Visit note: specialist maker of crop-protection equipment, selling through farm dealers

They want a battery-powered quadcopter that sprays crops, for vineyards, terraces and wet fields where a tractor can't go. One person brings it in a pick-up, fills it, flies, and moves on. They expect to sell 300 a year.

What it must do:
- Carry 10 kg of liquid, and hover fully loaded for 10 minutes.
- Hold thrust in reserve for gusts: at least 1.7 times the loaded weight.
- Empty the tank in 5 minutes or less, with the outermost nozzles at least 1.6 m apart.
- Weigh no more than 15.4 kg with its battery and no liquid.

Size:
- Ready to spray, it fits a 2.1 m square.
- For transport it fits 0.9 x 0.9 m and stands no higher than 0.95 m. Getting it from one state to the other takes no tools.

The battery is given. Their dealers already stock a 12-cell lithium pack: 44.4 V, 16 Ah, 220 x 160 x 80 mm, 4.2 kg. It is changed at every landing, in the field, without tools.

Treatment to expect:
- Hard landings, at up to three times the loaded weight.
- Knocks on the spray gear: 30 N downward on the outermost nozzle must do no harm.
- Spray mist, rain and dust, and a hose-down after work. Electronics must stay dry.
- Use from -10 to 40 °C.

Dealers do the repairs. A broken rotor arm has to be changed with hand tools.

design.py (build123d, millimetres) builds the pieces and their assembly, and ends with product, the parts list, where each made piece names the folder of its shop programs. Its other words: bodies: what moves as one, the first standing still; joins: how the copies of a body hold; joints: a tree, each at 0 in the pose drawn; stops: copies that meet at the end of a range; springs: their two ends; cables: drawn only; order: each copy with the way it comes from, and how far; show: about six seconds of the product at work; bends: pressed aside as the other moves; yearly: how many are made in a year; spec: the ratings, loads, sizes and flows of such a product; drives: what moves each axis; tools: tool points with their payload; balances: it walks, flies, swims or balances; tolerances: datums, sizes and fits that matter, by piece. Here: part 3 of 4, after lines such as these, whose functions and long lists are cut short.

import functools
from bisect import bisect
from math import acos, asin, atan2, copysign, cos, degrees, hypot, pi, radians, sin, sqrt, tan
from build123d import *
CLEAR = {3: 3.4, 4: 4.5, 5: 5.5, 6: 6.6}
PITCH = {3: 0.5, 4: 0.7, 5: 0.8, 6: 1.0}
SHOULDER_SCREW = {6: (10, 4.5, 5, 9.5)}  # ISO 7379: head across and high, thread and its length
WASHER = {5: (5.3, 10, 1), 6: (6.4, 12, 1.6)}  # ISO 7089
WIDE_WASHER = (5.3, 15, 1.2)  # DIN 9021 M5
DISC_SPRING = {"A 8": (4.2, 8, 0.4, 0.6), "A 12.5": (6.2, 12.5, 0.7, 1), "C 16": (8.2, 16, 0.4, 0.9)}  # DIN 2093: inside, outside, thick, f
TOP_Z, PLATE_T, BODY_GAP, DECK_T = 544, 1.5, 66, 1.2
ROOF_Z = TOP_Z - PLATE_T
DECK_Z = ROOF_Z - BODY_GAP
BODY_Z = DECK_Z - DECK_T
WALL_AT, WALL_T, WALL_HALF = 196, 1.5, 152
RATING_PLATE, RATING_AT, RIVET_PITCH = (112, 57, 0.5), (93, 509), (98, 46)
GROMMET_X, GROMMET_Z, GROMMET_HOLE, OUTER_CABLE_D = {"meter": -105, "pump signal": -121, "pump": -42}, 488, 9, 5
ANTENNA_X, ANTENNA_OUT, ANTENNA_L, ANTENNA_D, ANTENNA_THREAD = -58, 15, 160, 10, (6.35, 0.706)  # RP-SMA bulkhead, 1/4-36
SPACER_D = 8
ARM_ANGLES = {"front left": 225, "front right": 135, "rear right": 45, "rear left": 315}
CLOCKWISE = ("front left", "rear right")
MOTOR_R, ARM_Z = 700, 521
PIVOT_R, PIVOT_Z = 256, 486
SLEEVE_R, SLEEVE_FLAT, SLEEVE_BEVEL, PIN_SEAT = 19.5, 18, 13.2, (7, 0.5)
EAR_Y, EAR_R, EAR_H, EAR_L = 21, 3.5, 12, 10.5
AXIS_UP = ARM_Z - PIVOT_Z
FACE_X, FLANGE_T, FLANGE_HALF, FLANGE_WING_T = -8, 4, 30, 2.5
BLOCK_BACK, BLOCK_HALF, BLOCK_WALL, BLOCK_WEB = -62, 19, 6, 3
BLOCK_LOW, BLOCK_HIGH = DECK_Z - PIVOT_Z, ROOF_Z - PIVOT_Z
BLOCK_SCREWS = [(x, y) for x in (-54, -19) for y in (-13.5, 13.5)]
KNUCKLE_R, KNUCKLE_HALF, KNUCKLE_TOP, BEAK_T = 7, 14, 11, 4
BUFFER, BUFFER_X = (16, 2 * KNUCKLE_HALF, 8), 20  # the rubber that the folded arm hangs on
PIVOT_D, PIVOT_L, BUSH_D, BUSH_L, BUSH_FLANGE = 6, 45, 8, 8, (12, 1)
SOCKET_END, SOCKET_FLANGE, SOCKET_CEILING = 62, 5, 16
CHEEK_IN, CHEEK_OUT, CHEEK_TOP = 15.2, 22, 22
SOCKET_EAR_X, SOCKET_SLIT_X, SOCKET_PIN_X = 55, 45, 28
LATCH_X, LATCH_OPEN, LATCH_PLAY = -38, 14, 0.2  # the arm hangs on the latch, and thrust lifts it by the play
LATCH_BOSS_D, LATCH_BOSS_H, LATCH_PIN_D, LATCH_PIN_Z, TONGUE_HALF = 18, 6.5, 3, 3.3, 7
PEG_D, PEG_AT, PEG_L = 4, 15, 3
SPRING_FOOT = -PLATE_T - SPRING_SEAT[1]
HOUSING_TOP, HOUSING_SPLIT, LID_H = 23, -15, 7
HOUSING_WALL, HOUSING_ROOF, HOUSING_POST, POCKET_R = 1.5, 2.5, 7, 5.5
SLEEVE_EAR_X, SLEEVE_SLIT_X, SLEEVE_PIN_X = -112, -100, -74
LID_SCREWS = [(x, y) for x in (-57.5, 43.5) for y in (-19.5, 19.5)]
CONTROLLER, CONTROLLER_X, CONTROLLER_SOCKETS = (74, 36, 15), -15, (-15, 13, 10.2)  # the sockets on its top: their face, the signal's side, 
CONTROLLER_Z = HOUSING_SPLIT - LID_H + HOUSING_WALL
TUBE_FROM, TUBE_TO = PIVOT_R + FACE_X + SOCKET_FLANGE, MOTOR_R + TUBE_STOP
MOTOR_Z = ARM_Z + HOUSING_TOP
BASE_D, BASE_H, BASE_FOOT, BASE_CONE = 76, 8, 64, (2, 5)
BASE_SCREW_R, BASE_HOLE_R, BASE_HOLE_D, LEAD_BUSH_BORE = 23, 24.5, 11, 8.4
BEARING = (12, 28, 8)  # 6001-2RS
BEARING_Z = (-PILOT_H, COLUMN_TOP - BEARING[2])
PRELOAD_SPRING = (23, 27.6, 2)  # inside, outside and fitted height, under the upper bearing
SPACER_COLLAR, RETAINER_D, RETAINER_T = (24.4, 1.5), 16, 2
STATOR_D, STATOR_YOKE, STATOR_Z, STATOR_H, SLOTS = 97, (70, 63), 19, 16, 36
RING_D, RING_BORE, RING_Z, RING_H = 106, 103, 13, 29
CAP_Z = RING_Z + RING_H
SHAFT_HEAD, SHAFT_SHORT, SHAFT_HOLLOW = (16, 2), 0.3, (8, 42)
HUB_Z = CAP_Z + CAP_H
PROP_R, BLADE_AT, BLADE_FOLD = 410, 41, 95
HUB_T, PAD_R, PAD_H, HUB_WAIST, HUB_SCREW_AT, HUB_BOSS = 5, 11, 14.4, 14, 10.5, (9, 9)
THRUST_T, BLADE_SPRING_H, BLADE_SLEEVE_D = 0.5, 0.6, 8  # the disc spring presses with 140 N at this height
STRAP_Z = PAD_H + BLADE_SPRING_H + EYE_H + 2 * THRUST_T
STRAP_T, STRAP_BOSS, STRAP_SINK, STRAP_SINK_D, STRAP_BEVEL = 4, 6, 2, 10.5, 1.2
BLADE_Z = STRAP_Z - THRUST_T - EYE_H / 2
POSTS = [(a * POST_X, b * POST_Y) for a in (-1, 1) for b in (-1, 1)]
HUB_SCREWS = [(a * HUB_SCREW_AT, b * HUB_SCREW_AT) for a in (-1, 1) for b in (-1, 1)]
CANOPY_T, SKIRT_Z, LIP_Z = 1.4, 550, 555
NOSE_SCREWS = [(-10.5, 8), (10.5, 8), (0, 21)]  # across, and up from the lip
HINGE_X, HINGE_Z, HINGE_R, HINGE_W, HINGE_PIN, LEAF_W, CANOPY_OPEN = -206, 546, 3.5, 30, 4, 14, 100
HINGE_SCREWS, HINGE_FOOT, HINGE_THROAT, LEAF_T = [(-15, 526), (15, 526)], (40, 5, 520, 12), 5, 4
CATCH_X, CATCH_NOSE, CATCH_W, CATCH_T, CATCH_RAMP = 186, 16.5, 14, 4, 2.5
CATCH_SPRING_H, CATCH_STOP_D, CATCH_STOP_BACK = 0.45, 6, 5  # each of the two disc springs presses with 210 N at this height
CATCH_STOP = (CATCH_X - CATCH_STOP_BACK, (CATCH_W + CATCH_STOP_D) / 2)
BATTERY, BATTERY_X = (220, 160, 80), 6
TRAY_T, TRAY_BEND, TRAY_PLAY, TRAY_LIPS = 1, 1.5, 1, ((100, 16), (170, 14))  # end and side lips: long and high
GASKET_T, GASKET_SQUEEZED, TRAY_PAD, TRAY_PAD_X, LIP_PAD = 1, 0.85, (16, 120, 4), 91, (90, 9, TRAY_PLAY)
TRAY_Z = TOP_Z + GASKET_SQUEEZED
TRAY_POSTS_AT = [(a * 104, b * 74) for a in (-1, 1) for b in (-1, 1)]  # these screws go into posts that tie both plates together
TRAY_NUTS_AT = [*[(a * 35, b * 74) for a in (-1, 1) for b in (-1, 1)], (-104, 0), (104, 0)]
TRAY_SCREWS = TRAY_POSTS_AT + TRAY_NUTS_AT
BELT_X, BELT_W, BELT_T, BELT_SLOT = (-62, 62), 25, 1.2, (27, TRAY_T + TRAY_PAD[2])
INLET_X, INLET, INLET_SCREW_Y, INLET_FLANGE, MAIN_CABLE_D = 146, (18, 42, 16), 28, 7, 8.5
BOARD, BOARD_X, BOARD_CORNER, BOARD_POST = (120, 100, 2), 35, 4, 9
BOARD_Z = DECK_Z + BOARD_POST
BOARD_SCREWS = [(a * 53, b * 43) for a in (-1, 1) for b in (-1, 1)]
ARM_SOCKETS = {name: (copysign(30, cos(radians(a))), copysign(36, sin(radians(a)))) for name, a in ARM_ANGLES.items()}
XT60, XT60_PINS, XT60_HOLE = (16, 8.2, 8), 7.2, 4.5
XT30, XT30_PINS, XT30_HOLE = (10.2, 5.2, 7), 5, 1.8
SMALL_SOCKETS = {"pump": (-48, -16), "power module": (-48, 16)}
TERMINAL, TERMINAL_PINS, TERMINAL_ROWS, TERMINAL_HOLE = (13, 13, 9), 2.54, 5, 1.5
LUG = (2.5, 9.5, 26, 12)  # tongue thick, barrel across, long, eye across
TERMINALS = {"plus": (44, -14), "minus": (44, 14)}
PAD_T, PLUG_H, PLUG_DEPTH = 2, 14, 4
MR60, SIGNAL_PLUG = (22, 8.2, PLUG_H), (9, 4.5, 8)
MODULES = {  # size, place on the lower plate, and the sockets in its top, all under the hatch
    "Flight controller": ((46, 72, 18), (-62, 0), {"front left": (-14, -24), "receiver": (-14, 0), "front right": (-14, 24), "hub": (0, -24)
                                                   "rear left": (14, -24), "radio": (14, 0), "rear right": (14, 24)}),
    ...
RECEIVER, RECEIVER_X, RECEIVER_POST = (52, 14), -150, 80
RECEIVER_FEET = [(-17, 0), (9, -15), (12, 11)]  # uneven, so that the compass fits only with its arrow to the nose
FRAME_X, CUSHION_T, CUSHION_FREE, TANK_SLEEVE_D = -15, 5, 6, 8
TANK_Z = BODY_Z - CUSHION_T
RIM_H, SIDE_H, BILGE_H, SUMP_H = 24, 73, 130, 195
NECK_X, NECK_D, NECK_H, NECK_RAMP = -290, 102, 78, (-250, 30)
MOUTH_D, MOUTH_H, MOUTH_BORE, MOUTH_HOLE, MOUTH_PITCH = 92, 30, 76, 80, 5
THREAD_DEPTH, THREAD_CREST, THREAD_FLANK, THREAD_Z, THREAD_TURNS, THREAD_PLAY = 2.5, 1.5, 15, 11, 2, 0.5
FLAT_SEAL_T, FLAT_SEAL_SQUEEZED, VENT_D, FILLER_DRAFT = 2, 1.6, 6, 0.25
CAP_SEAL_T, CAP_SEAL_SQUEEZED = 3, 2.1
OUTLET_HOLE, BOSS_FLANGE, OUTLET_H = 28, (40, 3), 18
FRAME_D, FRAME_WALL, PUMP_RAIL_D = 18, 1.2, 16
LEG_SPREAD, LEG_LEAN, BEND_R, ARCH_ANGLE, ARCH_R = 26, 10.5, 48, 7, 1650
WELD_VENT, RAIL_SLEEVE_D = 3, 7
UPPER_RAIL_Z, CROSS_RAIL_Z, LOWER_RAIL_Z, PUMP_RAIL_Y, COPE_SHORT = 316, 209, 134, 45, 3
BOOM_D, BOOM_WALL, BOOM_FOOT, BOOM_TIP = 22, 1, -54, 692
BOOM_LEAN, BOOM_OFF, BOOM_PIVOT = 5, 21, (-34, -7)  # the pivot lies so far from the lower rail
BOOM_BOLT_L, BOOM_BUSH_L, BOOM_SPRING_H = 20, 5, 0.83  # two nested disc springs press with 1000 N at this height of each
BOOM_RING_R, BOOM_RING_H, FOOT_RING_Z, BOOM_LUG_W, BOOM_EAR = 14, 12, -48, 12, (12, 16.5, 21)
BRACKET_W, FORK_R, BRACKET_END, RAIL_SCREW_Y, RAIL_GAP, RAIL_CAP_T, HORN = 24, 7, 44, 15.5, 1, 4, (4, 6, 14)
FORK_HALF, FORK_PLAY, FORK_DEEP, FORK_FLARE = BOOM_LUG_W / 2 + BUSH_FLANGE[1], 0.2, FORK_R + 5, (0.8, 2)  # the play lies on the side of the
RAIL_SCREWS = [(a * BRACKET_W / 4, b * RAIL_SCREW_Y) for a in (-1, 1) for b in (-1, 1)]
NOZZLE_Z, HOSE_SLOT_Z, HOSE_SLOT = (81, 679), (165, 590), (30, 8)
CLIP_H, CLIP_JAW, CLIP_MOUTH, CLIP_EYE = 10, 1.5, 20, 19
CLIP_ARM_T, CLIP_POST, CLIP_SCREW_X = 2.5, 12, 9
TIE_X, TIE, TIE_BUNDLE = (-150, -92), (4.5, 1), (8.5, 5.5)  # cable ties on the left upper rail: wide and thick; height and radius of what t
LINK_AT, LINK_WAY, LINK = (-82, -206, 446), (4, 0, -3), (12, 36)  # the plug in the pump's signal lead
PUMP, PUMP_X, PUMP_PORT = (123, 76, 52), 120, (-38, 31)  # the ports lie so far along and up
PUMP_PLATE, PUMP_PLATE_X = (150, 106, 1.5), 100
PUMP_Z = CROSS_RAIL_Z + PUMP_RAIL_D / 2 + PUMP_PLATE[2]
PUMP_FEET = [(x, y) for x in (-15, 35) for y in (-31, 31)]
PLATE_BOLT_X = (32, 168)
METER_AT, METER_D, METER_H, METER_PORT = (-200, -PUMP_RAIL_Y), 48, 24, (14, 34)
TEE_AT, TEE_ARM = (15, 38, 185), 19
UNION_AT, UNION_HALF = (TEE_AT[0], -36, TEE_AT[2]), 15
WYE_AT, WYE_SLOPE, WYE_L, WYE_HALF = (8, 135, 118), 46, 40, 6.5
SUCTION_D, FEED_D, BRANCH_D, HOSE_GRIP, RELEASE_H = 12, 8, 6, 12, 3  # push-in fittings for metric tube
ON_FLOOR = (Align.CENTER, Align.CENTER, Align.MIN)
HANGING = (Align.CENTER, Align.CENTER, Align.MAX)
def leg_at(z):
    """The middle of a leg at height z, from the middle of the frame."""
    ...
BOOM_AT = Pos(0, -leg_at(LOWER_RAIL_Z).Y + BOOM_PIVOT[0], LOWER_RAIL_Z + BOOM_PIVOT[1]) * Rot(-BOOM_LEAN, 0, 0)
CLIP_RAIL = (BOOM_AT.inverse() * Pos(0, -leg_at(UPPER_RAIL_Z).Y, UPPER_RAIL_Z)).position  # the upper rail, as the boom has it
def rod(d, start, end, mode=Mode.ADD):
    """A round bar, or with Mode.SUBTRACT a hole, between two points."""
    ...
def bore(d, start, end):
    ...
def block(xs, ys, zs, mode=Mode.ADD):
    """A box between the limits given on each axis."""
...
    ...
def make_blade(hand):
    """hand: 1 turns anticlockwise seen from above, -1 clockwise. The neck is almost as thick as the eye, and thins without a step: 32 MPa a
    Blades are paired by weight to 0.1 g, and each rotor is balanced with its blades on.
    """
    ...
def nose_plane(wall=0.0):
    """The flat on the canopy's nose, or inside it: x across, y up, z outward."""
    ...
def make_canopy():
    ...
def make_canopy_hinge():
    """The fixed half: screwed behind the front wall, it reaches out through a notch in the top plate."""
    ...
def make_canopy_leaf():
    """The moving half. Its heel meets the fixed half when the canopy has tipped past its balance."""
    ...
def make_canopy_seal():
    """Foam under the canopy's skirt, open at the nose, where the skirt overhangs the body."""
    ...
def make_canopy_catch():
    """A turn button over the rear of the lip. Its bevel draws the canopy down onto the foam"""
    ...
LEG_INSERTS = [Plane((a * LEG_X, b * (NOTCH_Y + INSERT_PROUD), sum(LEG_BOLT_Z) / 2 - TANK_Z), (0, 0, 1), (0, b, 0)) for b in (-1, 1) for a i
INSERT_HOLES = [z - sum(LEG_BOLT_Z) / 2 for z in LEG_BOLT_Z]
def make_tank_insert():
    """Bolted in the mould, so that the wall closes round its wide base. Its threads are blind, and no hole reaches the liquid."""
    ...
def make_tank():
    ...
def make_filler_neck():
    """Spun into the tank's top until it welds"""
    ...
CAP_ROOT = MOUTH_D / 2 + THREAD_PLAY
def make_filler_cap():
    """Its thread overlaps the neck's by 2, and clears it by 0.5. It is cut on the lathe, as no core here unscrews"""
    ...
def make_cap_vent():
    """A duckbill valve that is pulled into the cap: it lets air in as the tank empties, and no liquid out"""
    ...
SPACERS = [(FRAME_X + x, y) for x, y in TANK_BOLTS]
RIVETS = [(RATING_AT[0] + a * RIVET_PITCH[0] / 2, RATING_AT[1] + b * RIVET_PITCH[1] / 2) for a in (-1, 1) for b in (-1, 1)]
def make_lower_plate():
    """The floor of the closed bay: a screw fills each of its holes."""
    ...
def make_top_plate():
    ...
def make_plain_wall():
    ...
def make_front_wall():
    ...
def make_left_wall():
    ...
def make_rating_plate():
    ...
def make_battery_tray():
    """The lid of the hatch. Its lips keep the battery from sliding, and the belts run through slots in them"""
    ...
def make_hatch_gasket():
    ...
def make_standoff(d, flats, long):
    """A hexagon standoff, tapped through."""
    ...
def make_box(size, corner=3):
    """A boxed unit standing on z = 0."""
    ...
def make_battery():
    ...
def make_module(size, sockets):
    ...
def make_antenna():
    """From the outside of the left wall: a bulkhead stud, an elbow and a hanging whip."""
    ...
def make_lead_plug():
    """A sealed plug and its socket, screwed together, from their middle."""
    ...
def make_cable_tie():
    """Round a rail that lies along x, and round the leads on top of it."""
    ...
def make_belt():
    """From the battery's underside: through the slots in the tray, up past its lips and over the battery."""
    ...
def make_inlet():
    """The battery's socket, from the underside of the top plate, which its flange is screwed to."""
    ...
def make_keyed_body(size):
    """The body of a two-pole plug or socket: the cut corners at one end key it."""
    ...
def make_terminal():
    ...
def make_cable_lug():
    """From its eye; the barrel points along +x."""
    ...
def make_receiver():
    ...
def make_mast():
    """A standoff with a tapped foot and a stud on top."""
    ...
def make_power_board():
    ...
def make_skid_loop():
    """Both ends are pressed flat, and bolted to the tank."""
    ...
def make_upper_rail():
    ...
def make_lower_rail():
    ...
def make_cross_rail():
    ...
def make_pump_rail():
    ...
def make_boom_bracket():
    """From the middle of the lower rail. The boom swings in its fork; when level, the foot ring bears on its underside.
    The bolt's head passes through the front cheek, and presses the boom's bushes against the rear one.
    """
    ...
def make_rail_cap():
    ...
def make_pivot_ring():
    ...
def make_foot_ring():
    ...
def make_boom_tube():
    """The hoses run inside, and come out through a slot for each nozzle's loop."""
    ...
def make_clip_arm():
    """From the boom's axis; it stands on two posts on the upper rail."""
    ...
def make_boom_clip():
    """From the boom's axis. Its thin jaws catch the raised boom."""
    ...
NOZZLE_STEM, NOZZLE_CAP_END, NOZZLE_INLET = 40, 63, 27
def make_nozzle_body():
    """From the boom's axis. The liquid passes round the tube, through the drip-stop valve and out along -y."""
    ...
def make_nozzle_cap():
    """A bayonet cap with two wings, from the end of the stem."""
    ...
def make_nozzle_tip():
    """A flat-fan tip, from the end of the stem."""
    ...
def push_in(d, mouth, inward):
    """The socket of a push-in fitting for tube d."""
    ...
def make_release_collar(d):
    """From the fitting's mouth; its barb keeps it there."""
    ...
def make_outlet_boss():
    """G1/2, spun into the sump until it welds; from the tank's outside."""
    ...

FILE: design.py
def make_strainer():
    """The brass outlet, G1/2 outside and G1/4 inside, with its screen above; from the face that seats."""
    with BuildPart() as part:
        with BuildSketch():
            RegularPolygon(13.5, 6, major_radius=False)
        extrude(amount=-OUTLET_H)
        turned([(0, 0), (20.96 / 2, 0), (20.96 / 2, 10), (8, 10), (8, 34), (0, 34)])
        bore(13.16, (0, 0, -OUTLET_H), (0, 0, 32))
        for z in (14, 21, 28):
            bore(4, (-9, 0, z), (9, 0, z))
            bore(4, (0, -9, z), (0, 9, z))
    return part.part


ELBOW_DROP, ELBOW_ARM, STEM_D, STEM_L = 21, 26, 12, 56


def make_outlet_elbow():
    """G1/4 to tube 12, from the face that seats; its socket points along -x."""
    with BuildPart() as part:
        with BuildSketch():
            RegularPolygon(12, 6, major_radius=False)
        extrude(amount=-7)
        rod(13.16, (0, 0, 0), (0, 0, 9))
        rod(16, (0, 0, 0), (0, 0, -ELBOW_DROP - 8))
        rod(15, (0, 0, -ELBOW_DROP), (HOSE_GRIP - ELBOW_ARM, 0, -ELBOW_DROP))
        push_in(SUCTION_D, (-ELBOW_ARM, 0, -ELBOW_DROP), (1, 0, 0))
        bore(8, (0, 0, 9), (0, 0, -ELBOW_DROP - 5))
        bore(7, (0, 0, -ELBOW_DROP), (-ELBOW_ARM, 0, -ELBOW_DROP))
    return part.part


def make_pump_elbow(d):
    """A plug-in elbow, from its corner: the stem runs along +z into the pump, the socket points along -x."""
    with BuildPart() as part:
        rod(STEM_D, (0, 0, 0), (0, 0, STEM_L + HOSE_GRIP))
        rod(20, (0, 0, -9), (0, 0, 26))
        rod(d + 3, (-2, 0, 0), (HOSE_GRIP - ELBOW_ARM, 0, 0))
        push_in(d, (-ELBOW_ARM, 0, 0), (1, 0, 0))
        bore(8, (0, 0, -5), (0, 0, STEM_L + HOSE_GRIP))
        bore(d / 2 + 1, (0, 0, 0), (-ELBOW_ARM, 0, 0))
    return part.part


PUMP_AXIS_Z, PUMP_ROOM = 27, (15, 55, 44)  # the motor's room: from, to, across


def make_pump():
    """From under the middle of its length, at the foot's underside: the diaphragm head toward -x, the motor toward +x."""
    (long, wide, high), (port_x, port_z) = PUMP, PUMP_PORT
    with BuildPart() as part:
        block((-long / 2, PUMP_ROOM[0] - 5), (-24, 24), (3, high))
        chamfer(part.edges().filter_by(Axis.X), 5)
        rod(50, (0, 0, PUMP_AXIS_Z), (long / 2, 0, PUMP_AXIS_Z))
        block((PUMP_FEET[0][0] - 8, PUMP_FEET[-1][0] + 8), (-wide / 2, wide / 2), (0, 4))
        rod(18, (port_x, -wide / 2, port_z), (port_x, wide / 2, port_z))
        bore(8, (port_x, -wide / 2, port_z), (port_x, wide / 2, port_z))
        for side in (-1, 1):
            bore(STEM_D, (port_x, side * wide / 2, port_z), (port_x, side * (wide / 2 - HOSE_GRIP), port_z))
        bore(PUMP_ROOM[2], (PUMP_ROOM[0], 0, PUMP_AXIS_Z), (PUMP_ROOM[1], 0, PUMP_AXIS_Z))
        bore(8.05, (PUMP_ROOM[0] - 25, 0, PUMP_AXIS_Z), (PUMP_ROOM[1] + 4, 0, PUMP_AXIS_Z))
        for x, y in PUMP_FEET:
            bore(CLEAR[4], (x, y, 0), (x, y, 4))
    return part.part


def make_pump_rotor():
    with BuildPart() as part:
        rod(PUMP_ROOM[2] - 1, (PUMP_ROOM[0] + 0.5, 0, 0), (PUMP_ROOM[1] - 0.5, 0, 0))
        rod(8, (PUMP_ROOM[0] - 24.9, 0, 0), (PUMP_ROOM[1] + 3.9, 0, 0))
    return part.part


def make_pump_plate():
    with BuildPart() as part:
        with BuildSketch():
            RectangleRounded(*PUMP_PLATE[:2], 6)
            with Locations(*[(x - PUMP_PLATE_X, y) for x in PLATE_BOLT_X for y in (-PUMP_RAIL_Y, PUMP_RAIL_Y)], *[(PUMP_X + x - PUMP_PLATE_X, y) for x, y in PUMP_FEET]):
                Circle(CLEAR[4] / 2, mode=Mode.SUBTRACT)
            with Locations((-PUMP_PLATE[0] / 2, 0)):
                RectangleRounded(PUMP_PLATE[0] - 20, 2 * PUMP_RAIL_Y - 20, 10, mode=Mode.SUBTRACT)
            with Locations((PUMP_X + (PUMP_FEET[0][0] + PUMP_FEET[-1][0]) / 2 - PUMP_PLATE_X, 0)):
                RectangleRounded(60, 46, 10, mode=Mode.SUBTRACT)
        extrude(amount=PUMP_PLATE[2])
    return part.part


METER_AXIS = -2 - METER_H / 2


def make_flow_meter():
    """Hangs by its boss under the left pump rail; both ports point along +x."""
    side, long = METER_PORT
    with BuildPart() as part:
        rod(METER_D, (0, 0, -2), (0, 0, -2 - METER_H))
        rod(12, (0, 0, 0), (0, 0, -2))
        for x, y in around(METER_D / 2, 4, 90)[:3]:
            rod(9, (x, y, -6), (x, y, 2 - METER_H))
        for y in (-side, side):
            rod(SUCTION_D + 3, (0, y, METER_AXIS), (long - HOSE_GRIP, y, METER_AXIS))
            push_in(SUCTION_D, (long, y, METER_AXIS), (-1, 0, 0))
            bore(8, (0, y, METER_AXIS), (long, y, METER_AXIS))
        bore(METER_D - 10, (0, 0, METER_AXIS + 2), (0, 0, METER_AXIS - 8))
        bore(4, (0, 0, 0), (0, 0, -10.5))
    return part.part


def make_tee():
    with BuildPart() as part:
        ways = [Vector(0, 1, 0), Vector(0, -1, 0), Vector(-1, 0, 0)]
        Box(FEED_D + 8, FEED_D + 8, FEED_D + 8)
        for way in ways:
            push_in(FEED_D, way * TEE_ARM, -way)
        bore(FEED_D - 2.5, ways[0] * TEE_ARM, ways[1] * TEE_ARM)
        bore(FEED_D - 3, (0, 0, 0), ways[2] * TEE_ARM)
    return part.part


def make_union():
    with BuildPart() as part:
        rod(FEED_D + 4, (0, -UNION_HALF, 0), (0, UNION_HALF, 0))
        for side in (-1, 1):
            push_in(FEED_D, (0, side * UNION_HALF, 0), (0, -side, 0))
        bore(FEED_D - 2.5, (0, -UNION_HALF, 0), (0, UNION_HALF, 0))
    return part.part


def make_wye():
    """From the mouth for tube 8; the two for tube 6 point along +z."""
    with BuildPart() as part:
        with BuildSketch(Plane.XY.offset(HOSE_GRIP + 2)):
            Circle(FEED_D / 2 + 2)
        with BuildSketch(Plane.XY.offset(WYE_L - HOSE_GRIP - 2)):
            Ellipse(WYE_HALF + BRANCH_D, BRANCH_D)
        loft()
        push_in(FEED_D, (0, 0, 0), (0, 0, 1))
        for x in (-WYE_HALF - 0.2, WYE_HALF + 0.2):
            push_in(BRANCH_D, (x, 0, WYE_L), (0, 0, -1))
            bore(3, (x, 0, WYE_L), (x, 0, WYE_L - HOSE_GRIP - 5))
        bore(FEED_D - 3, (0, 0, 0), (0, 0, WYE_L - HOSE_GRIP - 3))
        bore(2.6, (-WYE_HALF, 0, WYE_L - HOSE_GRIP - 4.5), (WYE_HALF, 0, WYE_L - HOSE_GRIP - 4.5))
    return part.part


# Each mouth of a fitting: where it lies, and the way that the hose leaves it.
SUMP_AT = Vector(FRAME_X, 0, TANK_Z - SUMP_H)
STRAINER_AT = SUMP_AT - (0, 0, BOSS_FLANGE[1] + FLAT_SEAL_SQUEEZED)
ELBOW_AT = STRAINER_AT - (0, 0, OUTLET_H)
METER_TOP = Vector(*METER_AT, CROSS_RAIL_Z - PUMP_RAIL_D / 2)
PUMP_ELBOWS = [Vector(PUMP_X + PUMP_PORT[0], side * (PUMP[1] / 2 + STEM_L), PUMP_Z + PUMP_PORT[1]) for side in (-1, 1)]
WYES = [Plane((WYE_AT[0], side * WYE_AT[1], WYE_AT[2]), x_dir=(1, 0, 0), z_dir=(0, side * cos(radians(WYE_SLOPE)), -sin(radians(WYE_SLOPE)))) for side in (-1, 1)]
BACK, FORE, LEFT, RIGHT, UP, DOWN = (Vector(v) for v in ((1, 0, 0), (-1, 0, 0), (0, -1, 0), (0, 1, 0), (0, 0, 1), (0, 0, -1)))
HOSES = {  # size, first mouth, points on the way, last mouth; no bend is tighter than three diameters
    "Sump hose": (SUCTION_D, (ELBOW_AT + (-ELBOW_ARM, 0, -ELBOW_DROP), FORE), [(-87, -8, 216), (-119, -16, 195)], (METER_TOP + (METER_PORT[1], METER_PORT[0], METER_AXIS), BACK)),
    "Suction hose": (SUCTION_D, (METER_TOP + (METER_PORT[1], -METER_PORT[0], METER_AXIS), BACK),
        [(-105, -65, 173), (-36, -72, 159), (25, -82, 162), (70, -92, 188)], (PUMP_ELBOWS[0] + DOWN * ELBOW_ARM, DOWN)),
    "Pressure hose": (FEED_D, (PUMP_ELBOWS[1] + FORE * ELBOW_ARM, FORE), [(10, 89, 240), (-41, 84, 212), (-44, 63, 188)], (Vector(TEE_AT) + FORE * TEE_ARM, FORE)),
    "Cross hose": (FEED_D, (Vector(TEE_AT) + LEFT * TEE_ARM, LEFT), [], (Vector(UNION_AT) + RIGHT * UNION_HALF, RIGHT)),
    "Left feed hose": (FEED_D, (Vector(UNION_AT) + LEFT * UNION_HALF, LEFT), [(13, -88, 171)], (WYES[0].origin, -WYES[0].z_dir)),
    "Right feed hose": (FEED_D, (Vector(TEE_AT) + RIGHT * TEE_ARM, RIGHT), [(13, 94, 171)], (WYES[1].origin, -WYES[1].z_dir)),
}


def make_hose(d, first, between, last):
    (start, out), (end, back) = first, last
    free = RELEASE_H + 2
    with BuildPart() as part:
        with BuildLine() as path:
            Line(start - out * HOSE_GRIP, start + out * free)
            Spline(start + out * free, *between, end + back * free, tangents=(out, -back))
            Line(end + back * free, end - back * HOSE_GRIP)
        with BuildSketch(Plane(start - out * HOSE_GRIP, z_dir=out)):
            Circle(d / 2)
            Circle(d / 3, mode=Mode.SUBTRACT)
        sweep(path=path.wire())
    return part.part


# ================================================================ where everything stands
def facing(point, way):
    """A place whose z points that way: a screw's head, or the free side of a nut."""
    return Location(Plane(point, z_dir=way))


ARMS = [Rot(0, 0, angle) for angle in ARM_ANGLES.values()]
HINGES = [arm * Pos(PIVOT_R, 0, PIVOT_Z) for arm in ARMS]
LATCHES = [arm * Pos(PIVOT_R + LATCH_X, 0, TOP_Z) for arm in ARMS]
HOUSINGS = [arm * Pos(MOTOR_R, 0, ARM_Z) for arm in ARMS]
MOTORS = [arm * Pos(MOTOR_R, 0, MOTOR_Z) for arm in ARMS]
HUBS = [motor * Pos(0, 0, HUB_Z) * Rot(0, 0, 90) for motor in MOTORS]
PADS = [hub * Rot(0, 0, turn) * Pos(BLADE_AT, 0, 0) for hub in HUBS for turn in (0, 180)]
HANDS = [-1 if name in CLOCKWISE else 1 for name in ARM_ANGLES for _ in range(2)]
SIDES = [Pos(FRAME_X, 0, 0) * Rot(0, 0, turn) for turn in (0, 180)]  # left, right
BRACKETS = [side * Pos(0, -leg_at(LOWER_RAIL_Z).Y, LOWER_RAIL_Z) for side in SIDES]
BOOM_PIVOTS = [side * BOOM_AT for side in SIDES]
BOOMS = [pivot * Pos(0, -BOOM_OFF, 0) for pivot in BOOM_PIVOTS]
NOZZLES = [boom * Pos(0, 0, z) for boom in BOOMS for z in NOZZLE_Z]
CLIP_FEET = [pivot * Pos(CLIP_RAIL) * Pos(x, 0, FRAME_D / 2) for pivot in BOOM_PIVOTS for x in (-CLIP_SCREW_X, CLIP_SCREW_X)]
CLIP_ARMS = [boom * Pos(0, 0, CLIP_RAIL.Z + FRAME_D / 2 + CLIP_POST) for boom in BOOMS]
WALLS = [Rot(0, 0, turn) * Pos(0, WALL_T / 2 - WALL_AT, DECK_Z) * Rot(90, 0, 0) for turn in (-90, 0, 90, 180)]  # front, left, rear, right
TANK_AT = Pos(FRAME_X, 0, TANK_Z)
INSERTS = [TANK_AT * Location(place) for place in LEG_INSERTS]
LEG_BOLTS = [place * Pos(x, 0, 2 * FRAME_WALL) for place in INSERTS for x in INSERT_HOLES]
FILLER_AT = TANK_AT * Pos(NECK_X, 0, MOUTH_H + CAP_SEAL_SQUEEZED)
TRAY_POSTS = [Pos(BATTERY_X + x, y, DECK_Z) for x, y in TRAY_POSTS_AT]
RECEIVER_POSTS = [Pos(RECEIVER_X + x, y, TOP_Z) for x, y in RECEIVER_FEET]
BOARD_POSTS = [Pos(BOARD_X + x, y, DECK_Z) for x, y in BOARD_SCREWS]
BOARD_TOP, BATTERY_Z, FRONT_X = BOARD_Z + BOARD[2], TRAY_Z + TRAY_T + TRAY_PAD[2], -WALL_AT - WALL_T / 2
LUGS = [Pos(BOARD_X + x, y, BOARD_TOP + TERMINAL[2]) for x, y in TERMINALS.values()]
MODULE_SOCKETS = {(name, use): Vector(at[0] + x, at[1] + y, DECK_Z + PAD_T + size[2] - PLUG_DEPTH) for name, (size, at, sockets) in MODULES.items() for use, (x, y) in sockets.items()}
CONTROLLERS = [place * Pos(CONTROLLER_X, 0, CONTROLLER_Z) for place in HOUSINGS]
TIES = [Pos(x, -leg_at(UPPER_RAIL_Z).Y, UPPER_RAIL_Z) for x in TIE_X]
BOOM_STACK = BRACKET_W / 2 + DISC_SPRING["A 12.5"][2] + BOOM_SPRING_H  # from the middle of the fork to the top of its springs
PLATE_BOLTS = [Pos(x, y, PUMP_Z) for x in PLATE_BOLT_X for y in (-PUMP_RAIL_Y, PUMP_RAIL_Y)]
PUMP_BOLTS = [Pos(PUMP_X + x, y, PUMP_Z) for x, y in PUMP_FEET]
BRANCH_MOUTHS = [(wye.from_local_coords((x, 0, WYE_L)), wye.z_dir) for wye in WYES for x in (-WYE_HALF - 0.2, WYE_HALF + 0.2)]
FLIP = Rot(180, 0, 0)

if __name__ == "__main__":
    m3x5, m3x6, m3x8, m3x12, m4x6, m4x8, m4x10, m4x12, m4x16, m4x25, m4x40 = (make_screw("button", d, long) for d, longs in ((3, (5, 6, 8, 12)), (4, (6, 8, 10, 12, 16, 25, 40))) for long in longs)
    m5x10, m5x25, m6x10 = (make_screw("button", d, long) for d, long in ((5, 10), (5, 25), (6, 10)))
    cap4x10, cap5x40, pivot_bolt, boom_bolt = make_screw("cap", 4, 10), make_screw("cap", 5, 40), make_shoulder_screw(PIVOT_D, PIVOT_L), make_shoulder_screw(PIVOT_D, BOOM_BOLT_L)
    sunk3x10, sunk3x12 = make_screw("sunk", 3, 10), make_screw("sunk", 3, 12)
    nut4, nut5, washer5, washer6, lock_washer6, bond_nut = make_lock_nut(4), make_lock_nut(5), make_ring(*WASHER[5]), make_ring(*WASHER[6]), make_ring(6.4, 12, 0.5), make_bond_nut()
    catch_spring, boom_spring, blade_spring = make_disc_spring("A 8", CATCH_SPRING_H), make_disc_spring("A 12.5", BOOM_SPRING_H), make_disc_spring("C 16", BLADE_SPRING_H)
    rail_sleeve, pump_rail_sleeve = (make_ring(CLEAR[4], RAIL_SLEEVE_D, d) for d in (FRAME_D, PUMP_RAIL_D))
    loop, upper_rail, lower_rail, cross_rail, pump_rail = make_skid_loop(), make_upper_rail(), make_lower_rail(), make_cross_rail(), make_pump_rail()
    hinge_block, socket, latch, latch_spring, bush, arm_tube = make_hinge_block(), make_arm_socket(), make_latch(), make_latch_spring(), make_pivot_bush(BUSH_L), make_arm_tube()

    latch_pin, buffer, cable_bush, hinge_grommet = Cylinder(LATCH_PIN_D / 2, LATCH_BOSS_D - 2), Box(*BUFFER, align=HANGING), make_cable_bush(), make_hinge_grommet()
    housing, lid, controller, retainer, lead_bush = make_motor_housing(), make_housing_lid(), make_controller(), make_retainer(), make_ring(LEAD_BUSH_BORE, BASE_HOLE_D + 0.5, HOUSING_ROOF + BASE_H)
    base, core, winding, magnets, rotor_ring, motor_cap = make_motor_base(), make_stator_core(), make_stator_winding(), make_magnet_ring(), make_rotor_ring(), make_motor_cap()
    shaft, bearing_spacer, preload_spring, inner_ring, outer_ring = make_motor_shaft(), make_bearing_spacer(), make_ring(*PRELOAD_SPRING), make_bearing_ring(False), make_bearing_ring(True)
    shaft_plug, hub, strap, blades = make_shaft_plug(), make_blade_hub(), make_blade_strap(), {hand: make_blade(hand) for hand in (-1, 1)}
    blade_sleeve, thrust_washer = make_ring(5.2, BLADE_SLEEVE_D, STRAP_Z - PAD_H), make_ring(BLADE_SLEEVE_D + 0.2, 20, THRUST_T)
    bracket, rail_cap, pivot_ring, foot_ring, boom_tube, clip = make_boom_bracket(), make_rail_cap(), make_pivot_ring(), make_foot_ring(), make_boom_tube(), make_boom_clip()
    clip_arm, boom_bush, clip_post, boom_plug = make_clip_arm(), make_pivot_bush(BOOM_BUSH_L), make_ring(4.3, 8, CLIP_POST), Cylinder(BOOM_D / 2 - BOOM_WALL, 8, align=HANGING)
    nozzle, nozzle_cap, nozzle_tip, wye = make_nozzle_body(), make_nozzle_cap(), make_nozzle_tip(), make_wye()
    collars = {d: make_release_collar(d) for d in (SUCTION_D, FEED_D, BRANCH_D)}
    hoses = {name: make_hose(*way) for name, way in HOSES.items()}
    insert, cushion, wide_washer, spacer = make_tank_insert(), make_ring(TANK_SLEEVE_D + 0.2, 22, CUSHION_FREE), make_ring(*WIDE_WASHER), make_standoff(5, SPACER_D, BODY_GAP)
    plain_wall, rivet, grommet, belt, cable_tie = make_plain_wall(), make_rivet(), make_grommet(OUTER_CABLE_D, GROMMET_HOLE, WALL_T), make_belt(), make_cable_tie()
    board_post, tray_post, mast, terminal, tray_pad = make_standoff(3, 5.5, BOARD_POST), make_standoff(3, 5.5, BODY_GAP), make_mast(), make_terminal(), make_box(TRAY_PAD)
    xt60, xt60_plug, xt30, xt30_plug, mr60_plug, signal_plug = (make_keyed_body(size) for size in (XT60, (*XT60[:2], PLUG_H), XT30, (*XT30[:2], PLUG_H), MR60, SIGNAL_PLUG))
    modules = {name: Pos(*at, DECK_Z + PAD_T) * make_module(size, sockets) for name, (size, at, sockets) in MODULES.items()}
    controller_plugs = {use: [place * Location(floor) for place in CONTROLLERS] for use, (floor, _) in controller_sockets().items()}
    foam_pad, lip_pad, tank_sleeve, cable_lug = make_box((40, 30, PAD_T)), make_box(LIP_PAD), make_ring(5.3, TANK_SLEEVE_D, RIM_H + CUSHION_T), make_cable_lug()

    assembly = Compound(children=[
        *[side * loop for side in SIDES],  # Skid loop
        *[pivot * Pos(CLIP_RAIL) * upper_rail for pivot in BOOM_PIVOTS],  # Upper rail
        *[place * Rot(-LEG_LEAN, 0, 0) * lower_rail for place in BRACKETS],  # Lower rail
        *[side * Pos(leg_at(CROSS_RAIL_Z).X, 0, CROSS_RAIL_Z) * Rot(0, 0, 90) * cross_rail for side in SIDES],  # Cross rail
        *[Pos(FRAME_X, y, CROSS_RAIL_Z) * pump_rail for y in (-PUMP_RAIL_Y, PUMP_RAIL_Y)],  # Pump rail
        *[place * FLIP * rail_sleeve for place in CLIP_FEET],  # Upper rail sleeve
        *[Pos(x, y, CROSS_RAIL_Z - PUMP_RAIL_D / 2) * pump_rail_sleeve for y in (-PUMP_RAIL_Y, PUMP_RAIL_Y) for x in (METER_AT[0], *PLATE_BOLT_X)],  # Pump rail sleeve
        TANK_AT * make_tank(),  # Tank-1
        *[place * insert for place in INSERTS],  # Tank insert
        *[place * wide_washer for place in LEG_BOLTS],  # Leg washer
        *[place * Pos(0, 0, WIDE_WASHER[2]) * m5x10 for place in LEG_BOLTS],  # Leg screw, thread lock
        TANK_AT * Pos(NECK_X, 0, 0) * make_filler_neck(),  # Filler neck-1
        FILLER_AT * make_filler_cap(),  # Filler cap-1
        FILLER_AT * Pos(0, 0, -CAP_SEAL_T) * make_ring(MOUTH_BORE, 2 * (CAP_ROOT - THREAD_DEPTH), CAP_SEAL_T),  # Cap seal-1
        FILLER_AT * make_cap_vent(),  # Cap vent-1
        Pos(SUMP_AT) * make_outlet_boss(),  # Outlet boss-1
        Pos(STRAINER_AT) * make_ring(21, 27, FLAT_SEAL_T),  # Outlet seal-1
        Pos(STRAINER_AT) * make_strainer(),  # Outlet strainer-1
        Pos(ELBOW_AT) * make_outlet_elbow(),  # Outlet elbow-1
        Pos(PUMP_PLATE_X, 0, PUMP_Z - PUMP_PLATE[2]) * make_pump_plate(),  # Pump plate-1
        Pos(PUMP_X, 0, PUMP_Z) * make_pump(),  # Pump-1
        Pos(PUMP_X, 0, PUMP_Z + PUMP_AXIS_Z) * make_pump_rotor(),  # Pump rotor-1
        *[place * Pos(0, 0, 4) * m4x12 for place in PUMP_BOLTS],  # Pump screw
        *[place * Pos(0, 0, -PUMP_PLATE[2]) * FLIP * nut4 for place in PUMP_BOLTS],  # Pump nut
        *[place * m4x25 for place in [*PLATE_BOLTS, Pos(METER_TOP + UP * PUMP_RAIL_D)]],  # Rail screw
        *[place * Pos(0, 0, -PUMP_PLATE[2] - PUMP_RAIL_D) * FLIP * nut4 for place in PLATE_BOLTS],  # Rail nut
        Location(Plane(PUMP_ELBOWS[0], x_dir=UP, z_dir=RIGHT)) * make_pump_elbow(SUCTION_D),  # Suction elbow-1
        Location(Plane(PUMP_ELBOWS[1], x_dir=BACK, z_dir=LEFT)) * make_pump_elbow(FEED_D),  # Pressure elbow-1
        Pos(METER_TOP) * make_flow_meter(),  # Flow meter-1
        Pos(TEE_AT) * make_tee(),  # Tee-1
        Pos(UNION_AT) * make_union(),  # Union-1
        *[Location(place) * wye for place in WYES],  # Y fitting
        Pos(0, 0, 0) * hoses["Sump hose"],  # Sump hose-1
        Pos(0, 0, 0) * hoses["Suction hose"],  # Suction hose-1
        Pos(0, 0, 0) * hoses["Pressure hose"],  # Pressure hose-1
        Pos(0, 0, 0) * hoses["Cross hose"],  # Cross hose-1
        Pos(0, 0, 0) * hoses["Left feed hose"],  # Left feed hose-1
        Pos(0, 0, 0) * hoses["Right feed hose"],  # Right feed hose-1
        facing(*HOSES["Sump hose"][1]) * collars[SUCTION_D],  # Outlet elbow collar-1
        *[facing(*mouth) * collars[SUCTION_D] for mouth in (HOSES["Sump hose"][3], HOSES["Suction hose"][1])],  # Meter collar
        facing(*HOSES["Suction hose"][3]) * collars[SUCTION_D],  # Suction elbow collar-1
        facing(*HOSES["Pressure hose"][1]) * collars[FEED_D],  # Pressure elbow collar-1
        *[facing(Vector(TEE_AT) + out * TEE_ARM, out) * collars[FEED_D] for out in (FORE, LEFT, RIGHT)],  # Tee collar
        *[facing(Vector(UNION_AT) + out * UNION_HALF, out) * collars[FEED_D] for out in (LEFT, RIGHT)],  # Union collar
        *[facing(place.origin, -place.z_dir) * collars[FEED_D] for place in WYES],  # Y inlet collar
        *[facing(*mouth) * collars[BRANCH_D] for mouth in BRANCH_MOUTHS],  # Y outlet collar

        *[Pos(x, y, TANK_Z) * cushion for x, y in SPACERS],  # Cushion
        *[Pos(x, y, TANK_Z - RIM_H) * tank_sleeve for x, y in SPACERS],  # Tank sleeve
        *[Pos(x, y, TANK_Z - RIM_H) * FLIP * wide_washer for x, y in SPACERS],  # Tank washer
        *[Pos(x, y, TANK_Z - RIM_H - WIDE_WASHER[2]) * FLIP * cap5x40 for x, y in SPACERS],  # Tank bolt, thread lock
        Pos(0, 0, BODY_Z) * make_lower_plate(),  # Lower plate-1
        Pos(0, 0, ROOF_Z) * make_top_plate(),  # Top plate-1
        *[Pos(x, y, DECK_Z) * spacer for x, y in SPACERS],  # Spacer
        *[Pos(x, y, TOP_Z) * m5x10 for x, y in SPACERS],  # Spacer screw, thread lock
        WALLS[0] * make_front_wall(),  # Front wall-1
        WALLS[1] * make_left_wall(),  # Left wall-1
        *[place * plain_wall for place in WALLS[2:]],  # Plain wall
        WALLS[0] * Pos(-RATING_AT[0], RATING_AT[1] - DECK_Z, WALL_T) * make_rating_plate(),  # Rating plate-1
        *[facing((FRONT_X - RATING_PLATE[2], y, z), FORE) * rivet for y, z in RIVETS],  # Rivet
        *[place * grommet for place in [*[facing((x, -WALL_AT, GROMMET_Z), LEFT) for x in GROMMET_X.values()], Pos(RECEIVER_X, 0, TOP_Z - PLATE_T / 2)]],  # Grommet
        Pos(ANTENNA_X, FRONT_X, GROMMET_Z) * make_antenna(),  # Antenna-1
        facing((ANTENNA_X, FRONT_X + WALL_T, GROMMET_Z), RIGHT) * make_standoff(ANTENNA_THREAD[0], 8, 2),  # Antenna nut-1
        facing(LINK_AT, LINK_WAY) * make_lead_plug(),  # Lead plug-1
        *[place * cable_tie for place in TIES],  # Cable tie

        *[place * board_post for place in BOARD_POSTS],  # Board post
        *[place * Pos(0, 0, -DECK_T) * FLIP * m3x5 for place in BOARD_POSTS],  # Board post screw, thread lock
        Pos(BOARD_X, 0, BOARD_Z) * make_power_board(),  # Power board-1
        *[place * Pos(0, 0, BOARD_POST + BOARD[2]) * m3x6 for place in BOARD_POSTS],  # Board screw, thread lock
        *[Pos(BOARD_X + x, y, BOARD_TOP) * xt60 for x, y in ARM_SOCKETS.values()],  # Drive socket
        *[Pos(BOARD_X + x, y, BOARD_TOP + XT60[2]) * xt60_plug for x, y in ARM_SOCKETS.values()],  # Drive plug
        *[Pos(BOARD_X + x, y, BOARD_TOP) * xt30 for x, y in SMALL_SOCKETS.values()],  # Branch socket
        *[Pos(BOARD_X + x, y, BOARD_TOP + XT30[2]) * xt30_plug for x, y in SMALL_SOCKETS.values()],  # Branch plug
        *[Pos(BOARD_X + x, y, BOARD_TOP) * terminal for x, y in TERMINALS.values()],  # Battery terminal
        *[place * cable_lug for place in LUGS],  # Cable lug
        *[place * Pos(0, 0, LUG[0]) * lock_washer6 for place in LUGS],  # Terminal washer
        *[place * Pos(0, 0, LUG[0] + 0.5) * m6x10 for place in LUGS],  # Terminal screw
        *[Pos(*at, DECK_Z) * foam_pad for _, at, _ in MODULES.values()],  # Foam pad
        modules["Flight controller"],  # Flight controller-1
        modules["Power module"],  # Power module-1
        modules["Bus hub"],  # Bus hub-1
        modules["Radio"],  # Radio-1
        *[Pos(at) * signal_plug for at in MODULE_SOCKETS.values()],  # Module plug
        *[place * mast for place in RECEIVER_POSTS],  # Receiver mast
        *[place * Pos(0, 0, -PLATE_T) * FLIP * m3x8 for place in RECEIVER_POSTS],  # Mast screw, thread lock
        Pos(RECEIVER_X, 0, TOP_Z + RECEIVER_POST) * make_receiver(),  # Satellite receiver-1
        Pos(INLET_X, 0, ROOF_Z) * make_inlet(),  # Battery socket-1
        *[Pos(INLET_X, side * INLET_SCREW_Y, TOP_Z) * m3x8 for side in (-1, 1)],  # Socket screw
        Pos(INLET_X, 0, ROOF_Z + INLET[2] / 2) * make_box((*INLET[:2], 2 * PLUG_H)),  # Battery plug-1
        *[place * tray_post for place in TRAY_POSTS],  # Tray post
        *[place * Pos(0, 0, -DECK_T) * FLIP * m3x8 for place in TRAY_POSTS],  # Tray post screw, thread lock
        *[Pos(BATTERY_X + x, y, ROOF_Z) * FLIP * bond_nut for x, y in TRAY_NUTS_AT],  # Tray nut
        Pos(BATTERY_X, 0, TOP_Z) * make_hatch_gasket(),  # Hatch gasket-1
        Pos(BATTERY_X, 0, TRAY_Z) * make_battery_tray(),  # Battery tray-1
        *[Pos(BATTERY_X + x, y, TRAY_Z + TRAY_T) * m3x8 for x, y in TRAY_SCREWS],  # Tray screw, thread lock
        *[Pos(BATTERY_X + side * TRAY_PAD_X, 0, TRAY_Z + TRAY_T) * tray_pad for side in (-1, 1)],  # Battery pad
        *[Pos(BATTERY_X, 0, BATTERY_Z + LIP_PAD[1] / 2) * Rot(0, 0, 90 * k) * Pos(0, BATTERY[1 - k % 2] / 2 + TRAY_PLAY, 0) * Rot(90, 0, 0) * lip_pad for k in range(4)],  # Lip pad
        Pos(BATTERY_X, 0, BATTERY_Z) * make_battery(),  # Battery-1
        *[Pos(BATTERY_X + x, 0, BATTERY_Z) * belt for x in BELT_X],  # Battery belt

        Pos(0, 0, 0) * make_canopy(),  # Canopy-1
        Pos(0, 0, TOP_Z) * make_canopy_seal(),  # Canopy seal-1
        Pos(HINGE_X, 0, HINGE_Z) * make_canopy_hinge(),  # Canopy hinge-1
        Pos(HINGE_X, 0, HINGE_Z) * make_canopy_leaf(),  # Canopy leaf-1
        facing((HINGE_X, -HINGE_W / 2, HINGE_Z), RIGHT) * Cylinder(HINGE_PIN / 2, HINGE_W, align=ON_FLOOR),  # Canopy pin-1
        *[facing((FRONT_X, y, z), FORE) * m3x8 for y, z in HINGE_SCREWS],  # Hinge screw, thread lock
        *[Location(nose_plane()) * Pos(u, v, 0) * m3x6 for u, v in NOSE_SCREWS],  # Nose screw, nylon patch
        Pos(CATCH_X, 0, TOP_Z) * make_standoff(4, 8, LIP_Z - TOP_Z),  # Catch post-1
        Pos(CATCH_X, 0, LIP_Z) * make_canopy_catch(),  # Canopy catch-1
        *[Pos(CATCH_X, 0, LIP_Z + CATCH_T + z) * turn * catch_spring for z, turn in ((0, Rot(0, 0, 0)), (2 * CATCH_SPRING_H, FLIP))],  # Catch spring
        Pos(CATCH_X, 0, ROOF_Z) * FLIP * m4x6,  # Catch post screw, thread lock-1
        Pos(CATCH_X, 0, LIP_Z + CATCH_T + 2 * CATCH_SPRING_H) * m4x10,  # Catch screw, thread lock-1
        Pos(*CATCH_STOP, TOP_Z) * make_ring(3, CATCH_STOP_D, LIP_Z + CATCH_T - TOP_Z),  # Catch stop-1
        Pos(*CATCH_STOP, ROOF_Z) * FLIP * m3x8,  # Catch stop screw, thread lock-1

        *[place * hinge_block for place in HINGES],  # Hinge block
        *[place * Pos(x, y, BLOCK_HIGH + PLATE_T) * m4x8 for place in HINGES for x, y in BLOCK_SCREWS],  # Upper block screw, thread lock
        *[place * Pos(x, y, BLOCK_LOW - DECK_T) * FLIP * m4x8 for place in HINGES for x, y in BLOCK_SCREWS],  # Lower block screw, thread lock
        *[place * facing(way * KNUCKLE_HALF, way) * bush for place in HINGES for way in (LEFT, RIGHT)],  # Pivot bush
        *[place * facing(LEFT * CHEEK_OUT, LEFT) * pivot_bolt for place in HINGES],  # Pivot bolt
        *[place * facing(RIGHT * CHEEK_OUT, RIGHT) * washer6 for place in HINGES],  # Pivot washer
        *[place * facing(RIGHT * (CHEEK_OUT + WASHER[6][2]), RIGHT) * nut5 for place in HINGES],  # Pivot nut
        *[place * Location(Plane((FACE_X - FLANGE_T / 2, 0, AXIS_UP), x_dir=UP, z_dir=BACK)) * hinge_grommet for place in HINGES],  # Hinge grommet
        *[place * facing((x, 0, AXIS_UP), out) * cable_bush for place in HINGES for x, out in ((BLOCK_BACK, FORE), (FACE_X + SOCKET_FLANGE, BACK))],  # Cable bush
        *[place * latch for place in LATCHES],  # Latch
        *[place * Pos(-PEG_AT, 0, SPRING_FOOT) * latch_spring for place in LATCHES],  # Latch spring
        *[place * facing(UP * LATCH_PIN_Z, RIGHT) * latch_pin for place in LATCHES],  # Latch pin

        *[place * socket for place in HINGES],  # Arm socket
        *[place * Pos(BUFFER_X, 0, SOCKET_CEILING) * buffer for place in HINGES],  # Fold buffer
        *[arm * Pos(TUBE_FROM, 0, ARM_Z) * arm_tube for arm in ARMS],  # Arm tube
        *[arm * Pos(r, y, ARM_Z + EAR_H / 2) * m3x12 for arm in ARMS for r in (PIVOT_R + SOCKET_EAR_X, MOTOR_R + SLEEVE_EAR_X) for y in (-EAR_Y, EAR_Y)],  # Clamp screw, thread lock
        *[arm * Pos(r, 0, ARM_Z + SLEEVE_R - PIN_SEAT[1]) * m3x6 for arm in ARMS for r in (PIVOT_R + SOCKET_PIN_X, MOTOR_R + SLEEVE_PIN_X)],  # Tube screw, thread lock
        *[place * housing for place in HOUSINGS],  # Motor housing
        *[place * Pos(0, 0, HOUSING_SPLIT) * lid for place in HOUSINGS],  # Housing lid
        *[place * Pos(x, y, HOUSING_SPLIT - LID_H) * FLIP * sunk3x12 for place in HOUSINGS for x, y in LID_SCREWS],  # Lid screw, thread lock
        *[place * controller for place in CONTROLLERS],  # Speed controller
        *[place * xt60_plug for place in controller_plugs["supply"]],  # Controller supply plug
        *[place * signal_plug for place in controller_plugs["signal"]],  # Controller signal plug
        *[place * mr60_plug for place in controller_plugs["phases"]],  # Phase plug
        *[place * base for place in MOTORS],  # Motor base
        *[place * Pos(x, y, -HOUSING_ROOF) * FLIP * cap4x10 for place in MOTORS for x, y in around(BASE_SCREW_R, 4, 45)],  # Motor screw, thread lock
        *[place * Pos(-BASE_HOLE_R, 0, -HOUSING_ROOF) * lead_bush for place in MOTORS],  # Lead bush
        *[place * Pos(0, 0, STATOR_Z) * core for place in MOTORS],  # Stator
        *[place * Pos(0, 0, STATOR_Z) * winding for place in MOTORS],  # Stator winding
        *[place * Pos(0, 0, z) * outer_ring for place in MOTORS for z in BEARING_Z],  # Bearing outer ring
        *[place * Pos(0, 0, z) * inner_ring for place in MOTORS for z in BEARING_Z],  # Bearing inner ring
        *[place * Pos(0, 0, BEARING_Z[0] + BEARING[2]) * bearing_spacer for place in MOTORS],  # Bearing spacer
        *[place * Pos(0, 0, BEARING_Z[1] - PRELOAD_SPRING[2]) * preload_spring for place in MOTORS],  # Bearing spring
        *[place * Pos(0, 0, HUB_Z) * shaft for place in MOTORS],  # Motor shaft
        *[place * Pos(0, 0, HUB_Z + SHAFT_HEAD[1]) * shaft_plug for place in MOTORS],  # Shaft plug
        *[place * Pos(0, 0, BEARING_Z[0]) * FLIP * retainer for place in MOTORS],  # Shaft retainer
        *[place * Pos(0, 0, BEARING_Z[0] - RETAINER_T) * FLIP * cap4x10 for place in MOTORS],  # Shaft screw, thread lock
        *[place * Pos(0, 0, CAP_Z) * motor_cap for place in MOTORS],  # Motor cap
        *[place * Pos(0, 0, RING_Z) * rotor_ring for place in MOTORS],  # Rotor ring
        *[place * Pos(0, 0, STATOR_Z) * magnets for place in MOTORS],  # Rotor magnets
        *[place * hub for place in HUBS],  # Blade hub
        *[place * Pos(x, y, HUB_BOSS[1]) * m4x16 for place in HUBS for x, y in HUB_SCREWS],  # Hub screw, thread lock
        *[place * Pos(0, 0, STRAP_Z) * strap for place in HUBS],  # Blade strap
        *[place * Pos(x, y, STRAP_Z + STRAP_T) * sunk3x10 for place in HUBS for x, y in POSTS],  # Strap screw, thread lock
        *[place * Pos(0, 0, PAD_H) * blade_sleeve for place in PADS],  # Blade sleeve
        *[place * Pos(0, 0, PAD_H + BLADE_SPRING_H) * FLIP * blade_spring for place in PADS],  # Blade spring
        *[place * Pos(0, 0, z) * thrust_washer for place in PADS for z in (PAD_H + BLADE_SPRING_H, STRAP_Z - THRUST_T)],  # Thrust washer
        *[place * Pos(0, 0, STRAP_Z + STRAP_BOSS - STRAP_SINK) * m5x25 for place in PADS],  # Blade bolt, thread lock
        *[place * Pos(0, 0, BLADE_Z) * blades[hand] for place, hand in zip(PADS, HANDS) if hand < 0],  # Propeller blade CW
        *[place * Pos(0, 0, BLADE_Z) * blades[hand] for place, hand in zip(PADS, HANDS) if hand > 0],  # Propeller blade CCW

        *[place * bracket for place in BRACKETS],  # Boom bracket
        *[place * rail_cap for place in BRACKETS],  # Rail cap
        *[place * Pos(x, y, RAIL_CAP_T + RAIL_GAP / 2) * m4x12 for place in BRACKETS for x, y in RAIL_SCREWS],  # Rail cap screw, thread lock
        *[place * facing(FORE * FORK_HALF, FORE) * boom_bolt for place in BOOM_PIVOTS],  # Boom bolt
        *[place * facing(BACK * (BRACKET_W / 2 + z), BACK) * boom_spring for place in BOOM_PIVOTS for z in (0, DISC_SPRING["A 12.5"][2])],  # Boom spring
        *[place * facing(BACK * BOOM_STACK, BACK) * washer5 for place in BOOM_PIVOTS],  # Boom washer
        *[place * facing(BACK * (BOOM_STACK + WASHER[5][2]), BACK) * nut5 for place in BOOM_PIVOTS],  # Boom nut
        *[place * facing(RIGHT * BOOM_OFF + out * BOOM_LUG_W / 2, out) * boom_bush for place in BOOMS for out in (FORE, BACK)],  # Friction bush
        *[place * pivot_ring for place in BOOMS],  # Pivot ring
        *[place * Pos(0, 0, FOOT_RING_Z) * foot_ring for place in BOOMS],  # Foot ring
        *[place * facing((-BOOM_EAR[0] / 2, -BOOM_EAR[1], z), FORE) * m3x12 for place in BOOMS for z in (0, FOOT_RING_Z)],  # Ring screw, thread lock
        *[place * boom_tube for place in BOOMS],  # Boom tube
        *[place * Pos(0, 0, BOOM_TIP) * boom_plug for place in BOOMS],  # Boom plug
        *[place * nozzle for place in NOZZLES],  # Nozzle body
        *[place * Pos(0, -NOZZLE_STEM, 0) * Rot(90, 0, 0) * nozzle_cap for place in NOZZLES],  # Nozzle cap
        *[place * Pos(0, -NOZZLE_STEM, 0) * Rot(90, 0, 0) * nozzle_tip for place in NOZZLES],  # Nozzle tip
        *[place * clip_post for place in CLIP_FEET],  # Clip post
        *[place * clip_arm for place in CLIP_ARMS],  # Clip arm

        *[place * Pos(0, 0, CLIP_POST + CLIP_ARM_T) * m4x40 for place in CLIP_FEET],  # Clip arm screw
        *[place * Pos(0, 0, -FRAME_D) * FLIP * nut4 for place in CLIP_FEET],  # Clip arm nut
        *[place * Pos(0, 0, CLIP_ARM_T) * clip for place in CLIP_ARMS],  # Boom clip
        *[place * Pos(0, CLIP_EYE, CLIP_ARM_T + CLIP_JAW) * m4x10 for place in CLIP_ARMS],  # Clip screw
        *[place * Pos(0, CLIP_EYE, 0) * FLIP * nut4 for place in CLIP_ARMS],  # Clip nut
    ])


# ================================================================ the product
RED, BLACK, CARBON, WHITE = "#a8243f anodised aluminium", "black paint", "#1b1c1e plastic", "#e6e5e1 plastic"
ALLOY, LAMINATE, DARK = "aluminium 6061-T6", "phenolic laminate", "#1b1c1e anodised aluminium"


def made(folder, material, finish, **more):
    return {"folder": folder, "material": material, "finish": finish, **more}


def bought(name, material, finish, grams, **more):
    return {"bought": name, "material": material, "finish": finish, "grams": grams, **more}


def stock(name):
    return {"bought": name, "material": "stainless steel 304", "finish": "stainless steel"}


def thread(male, d, start, end, pitch=None):
    return {"male": male, "d": d, "pitch": pitch or PITCH[d], "from": list(start), "to": list(end)}


def standoff(d, long, shape="hexagon"):
    return bought(f"{shape} standoff M{d} x {long}, tapped through", ALLOY, "aluminium", round(0.0036 * d * d * long, 1), threads=[thread(False, d, (0, 0, 0), (0, 0, long))])


def disc_spring(size, grams):
    inside, outside, thick, free = DISC_SPRING[size]
    return bought(f"disc spring DIN 2093 {size}, {inside:g} x {outside:g} x {thick:g}, free height {free:g}", "stainless spring steel 301", "stainless steel", grams)


def shoulder_screw(d, long, grams):
    *_, core, tip = SHOULDER_SCREW[d]
    return bought(f"shoulder screw ISO 7379, {d} x {long}, M{core}", "stainless steel 304", "stainless steel", grams, threads=[thread(True, core, (0, 0, -long), (0, 0, -long - tip))])


def copies(piece, count=1, group=0):
    """The names of the count copies of a piece that belong to one arm, blade or boom."""
    return [f"{piece}-{group * count + k + 1}" for k in range(count)]


def point(place, *local):
    return list((place * Pos(*local)).position)


def way(place, *local):
    return list(Vector(point(place, *local)) - place.position)


STATOR = "frameless outer-rotor motor stator 97 x 16, 36 slots, 100 rpm/V, 44 V"
PUMP_NAME = "diaphragm pump with brushless motor and controller, 44 to 60 V 60 W, 5 L/min, 3.5 bar"
NOZZLE = "flat-fan spray nozzle 110-015 with drip-stop valve and clamp for tube 22"
PIECES = {
    "Skid loop": made("skid_loop", ALLOY, BLACK),
    "Upper rail": made("upper_rail", ALLOY, BLACK),
    "Lower rail": made("lower_rail", ALLOY, BLACK),
    "Cross rail": made("cross_rail", ALLOY, BLACK),
    "Pump rail": made("pump_rail", ALLOY, BLACK),
    "Tank": made("tank", "HDPE", "#d9d8d3 plastic"),
    "Tank insert": made("tank_insert", ALLOY, "aluminium"),
    "Filler cap": made("filler_cap", "PP", WHITE),
    "Pump plate": made("pump_plate", "aluminium 5052-H32", BLACK),
    "Lower plate": made("lower_plate", "carbon fibre", CARBON),
    "Top plate": made("top_plate", "carbon fibre", CARBON),
    "Front wall": made("front_wall", LAMINATE, CARBON),
    "Left wall": made("left_wall", LAMINATE, CARBON),
    "Plain wall": made("plain_wall", LAMINATE, CARBON),
    "Battery tray": made("battery_tray", "aluminium 5052-H32", DARK),
    "Hatch gasket": made("hatch_gasket", "rubber EPDM", "black rubber"),
    "Rating plate": made("rating_plate", "aluminium 5052-H32", "#3c3e42 anodised aluminium"),
    "Power board": made("power_board", "FR4", "green"),
    "Canopy": made("canopy", "ASA", "#ececee plastic"),
    "Canopy seal": made("canopy_seal", "foam", "black foam"),
    "Canopy hinge": made("canopy_hinge", ALLOY, RED),
    "Canopy leaf": made("canopy_leaf", ALLOY, RED),
    "Canopy catch": made("canopy_catch", "acetal (POM)", "black plastic"),
    "Hinge block": made("hinge_block", ALLOY, RED),
    "Arm socket": made("arm_socket", ALLOY, RED),
    "Latch": made("latch", "aluminium 7075-T6", RED),
    "Latch spring": made("latch_spring", "stainless steel 304", "stainless steel"),
    "Shaft retainer": made("retainer", "stainless steel 303", "stainless steel"),
    "Motor housing": made("motor_housing", ALLOY, RED),
    "Housing lid": made("housing_lid", ALLOY, RED),
    "Motor base": made("motor_base", ALLOY, RED),
    "Motor cap": made("motor_cap", ALLOY, RED),
    "Rotor ring": made("rotor_ring", "mild steel S235", BLACK),
    "Motor shaft": made("motor_shaft", "stainless steel 420", "stainless steel"),
    "Bearing spacer": made("bearing_spacer", ALLOY, "aluminium"),
    "Blade hub": made("blade_hub", ALLOY, RED),
    "Blade strap": made("blade_strap", ALLOY, RED),
    "Propeller blade CW": made("blade_cw", "PA6-GF30", "#2c2d31 plastic"),
    "Propeller blade CCW": made("blade_ccw", "PA6-GF30", "#2c2d31 plastic"),
    "Boom bracket": made("boom_bracket", ALLOY, RED),
    "Rail cap": made("rail_cap", ALLOY, RED),
    "Pivot ring": made("pivot_ring", ALLOY, RED),
    "Foot ring": made("foot_ring", ALLOY, RED),
    "Clip arm": made("clip_arm", LAMINATE, CARBON),

    "Arm tube": bought("roll-wrapped carbon fibre tube 32 x 1.2, ground to h9, cut and drilled", "carbon fibre", CARBON, 69),
    "Boom tube": bought("roll-wrapped carbon fibre tube 22 x 1, ground to h9, cut and slotted", "carbon fibre", CARBON, 76),
    "Stator": bought(STATOR, "electrical steel M270-35A", "steel", 215),
    "Stator winding": bought(STATOR, "copper", "copper", 105),
    "Rotor magnets": bought("frameless outer-rotor motor magnet ring 103 x 16, 42 poles", "neodymium", "nickel", 80),
    "Bearing outer ring": {"bought": "BEARING 6001"},
    "Bearing inner ring": {"bought": "BEARING 6001"},
    "Speed controller": bought("potted sensorless motor controller 12S 80 A, rotor position from the windings", "aluminium", "black plastic", 85),
    "Pivot bush": bought("flanged plain bush 6 x 8 x 8", "sintered bronze", "bronze", 1.8),
    "Friction bush": bought("flanged plain bush 6 x 8 x 5, dry-running", "PA6-GF30", "dark grey plastic", 0.3),
    "Fold buffer": bought("rubber buffer block 16 x 28 x 8, 90 Shore A", "rubber NBR", "black rubber", 4.3),
    "Hinge grommet": bought("membrane grommet for a hole of 20 in a wall of 4, punched for leads of 9 and 3", "rubber EPDM", "black rubber", 2),
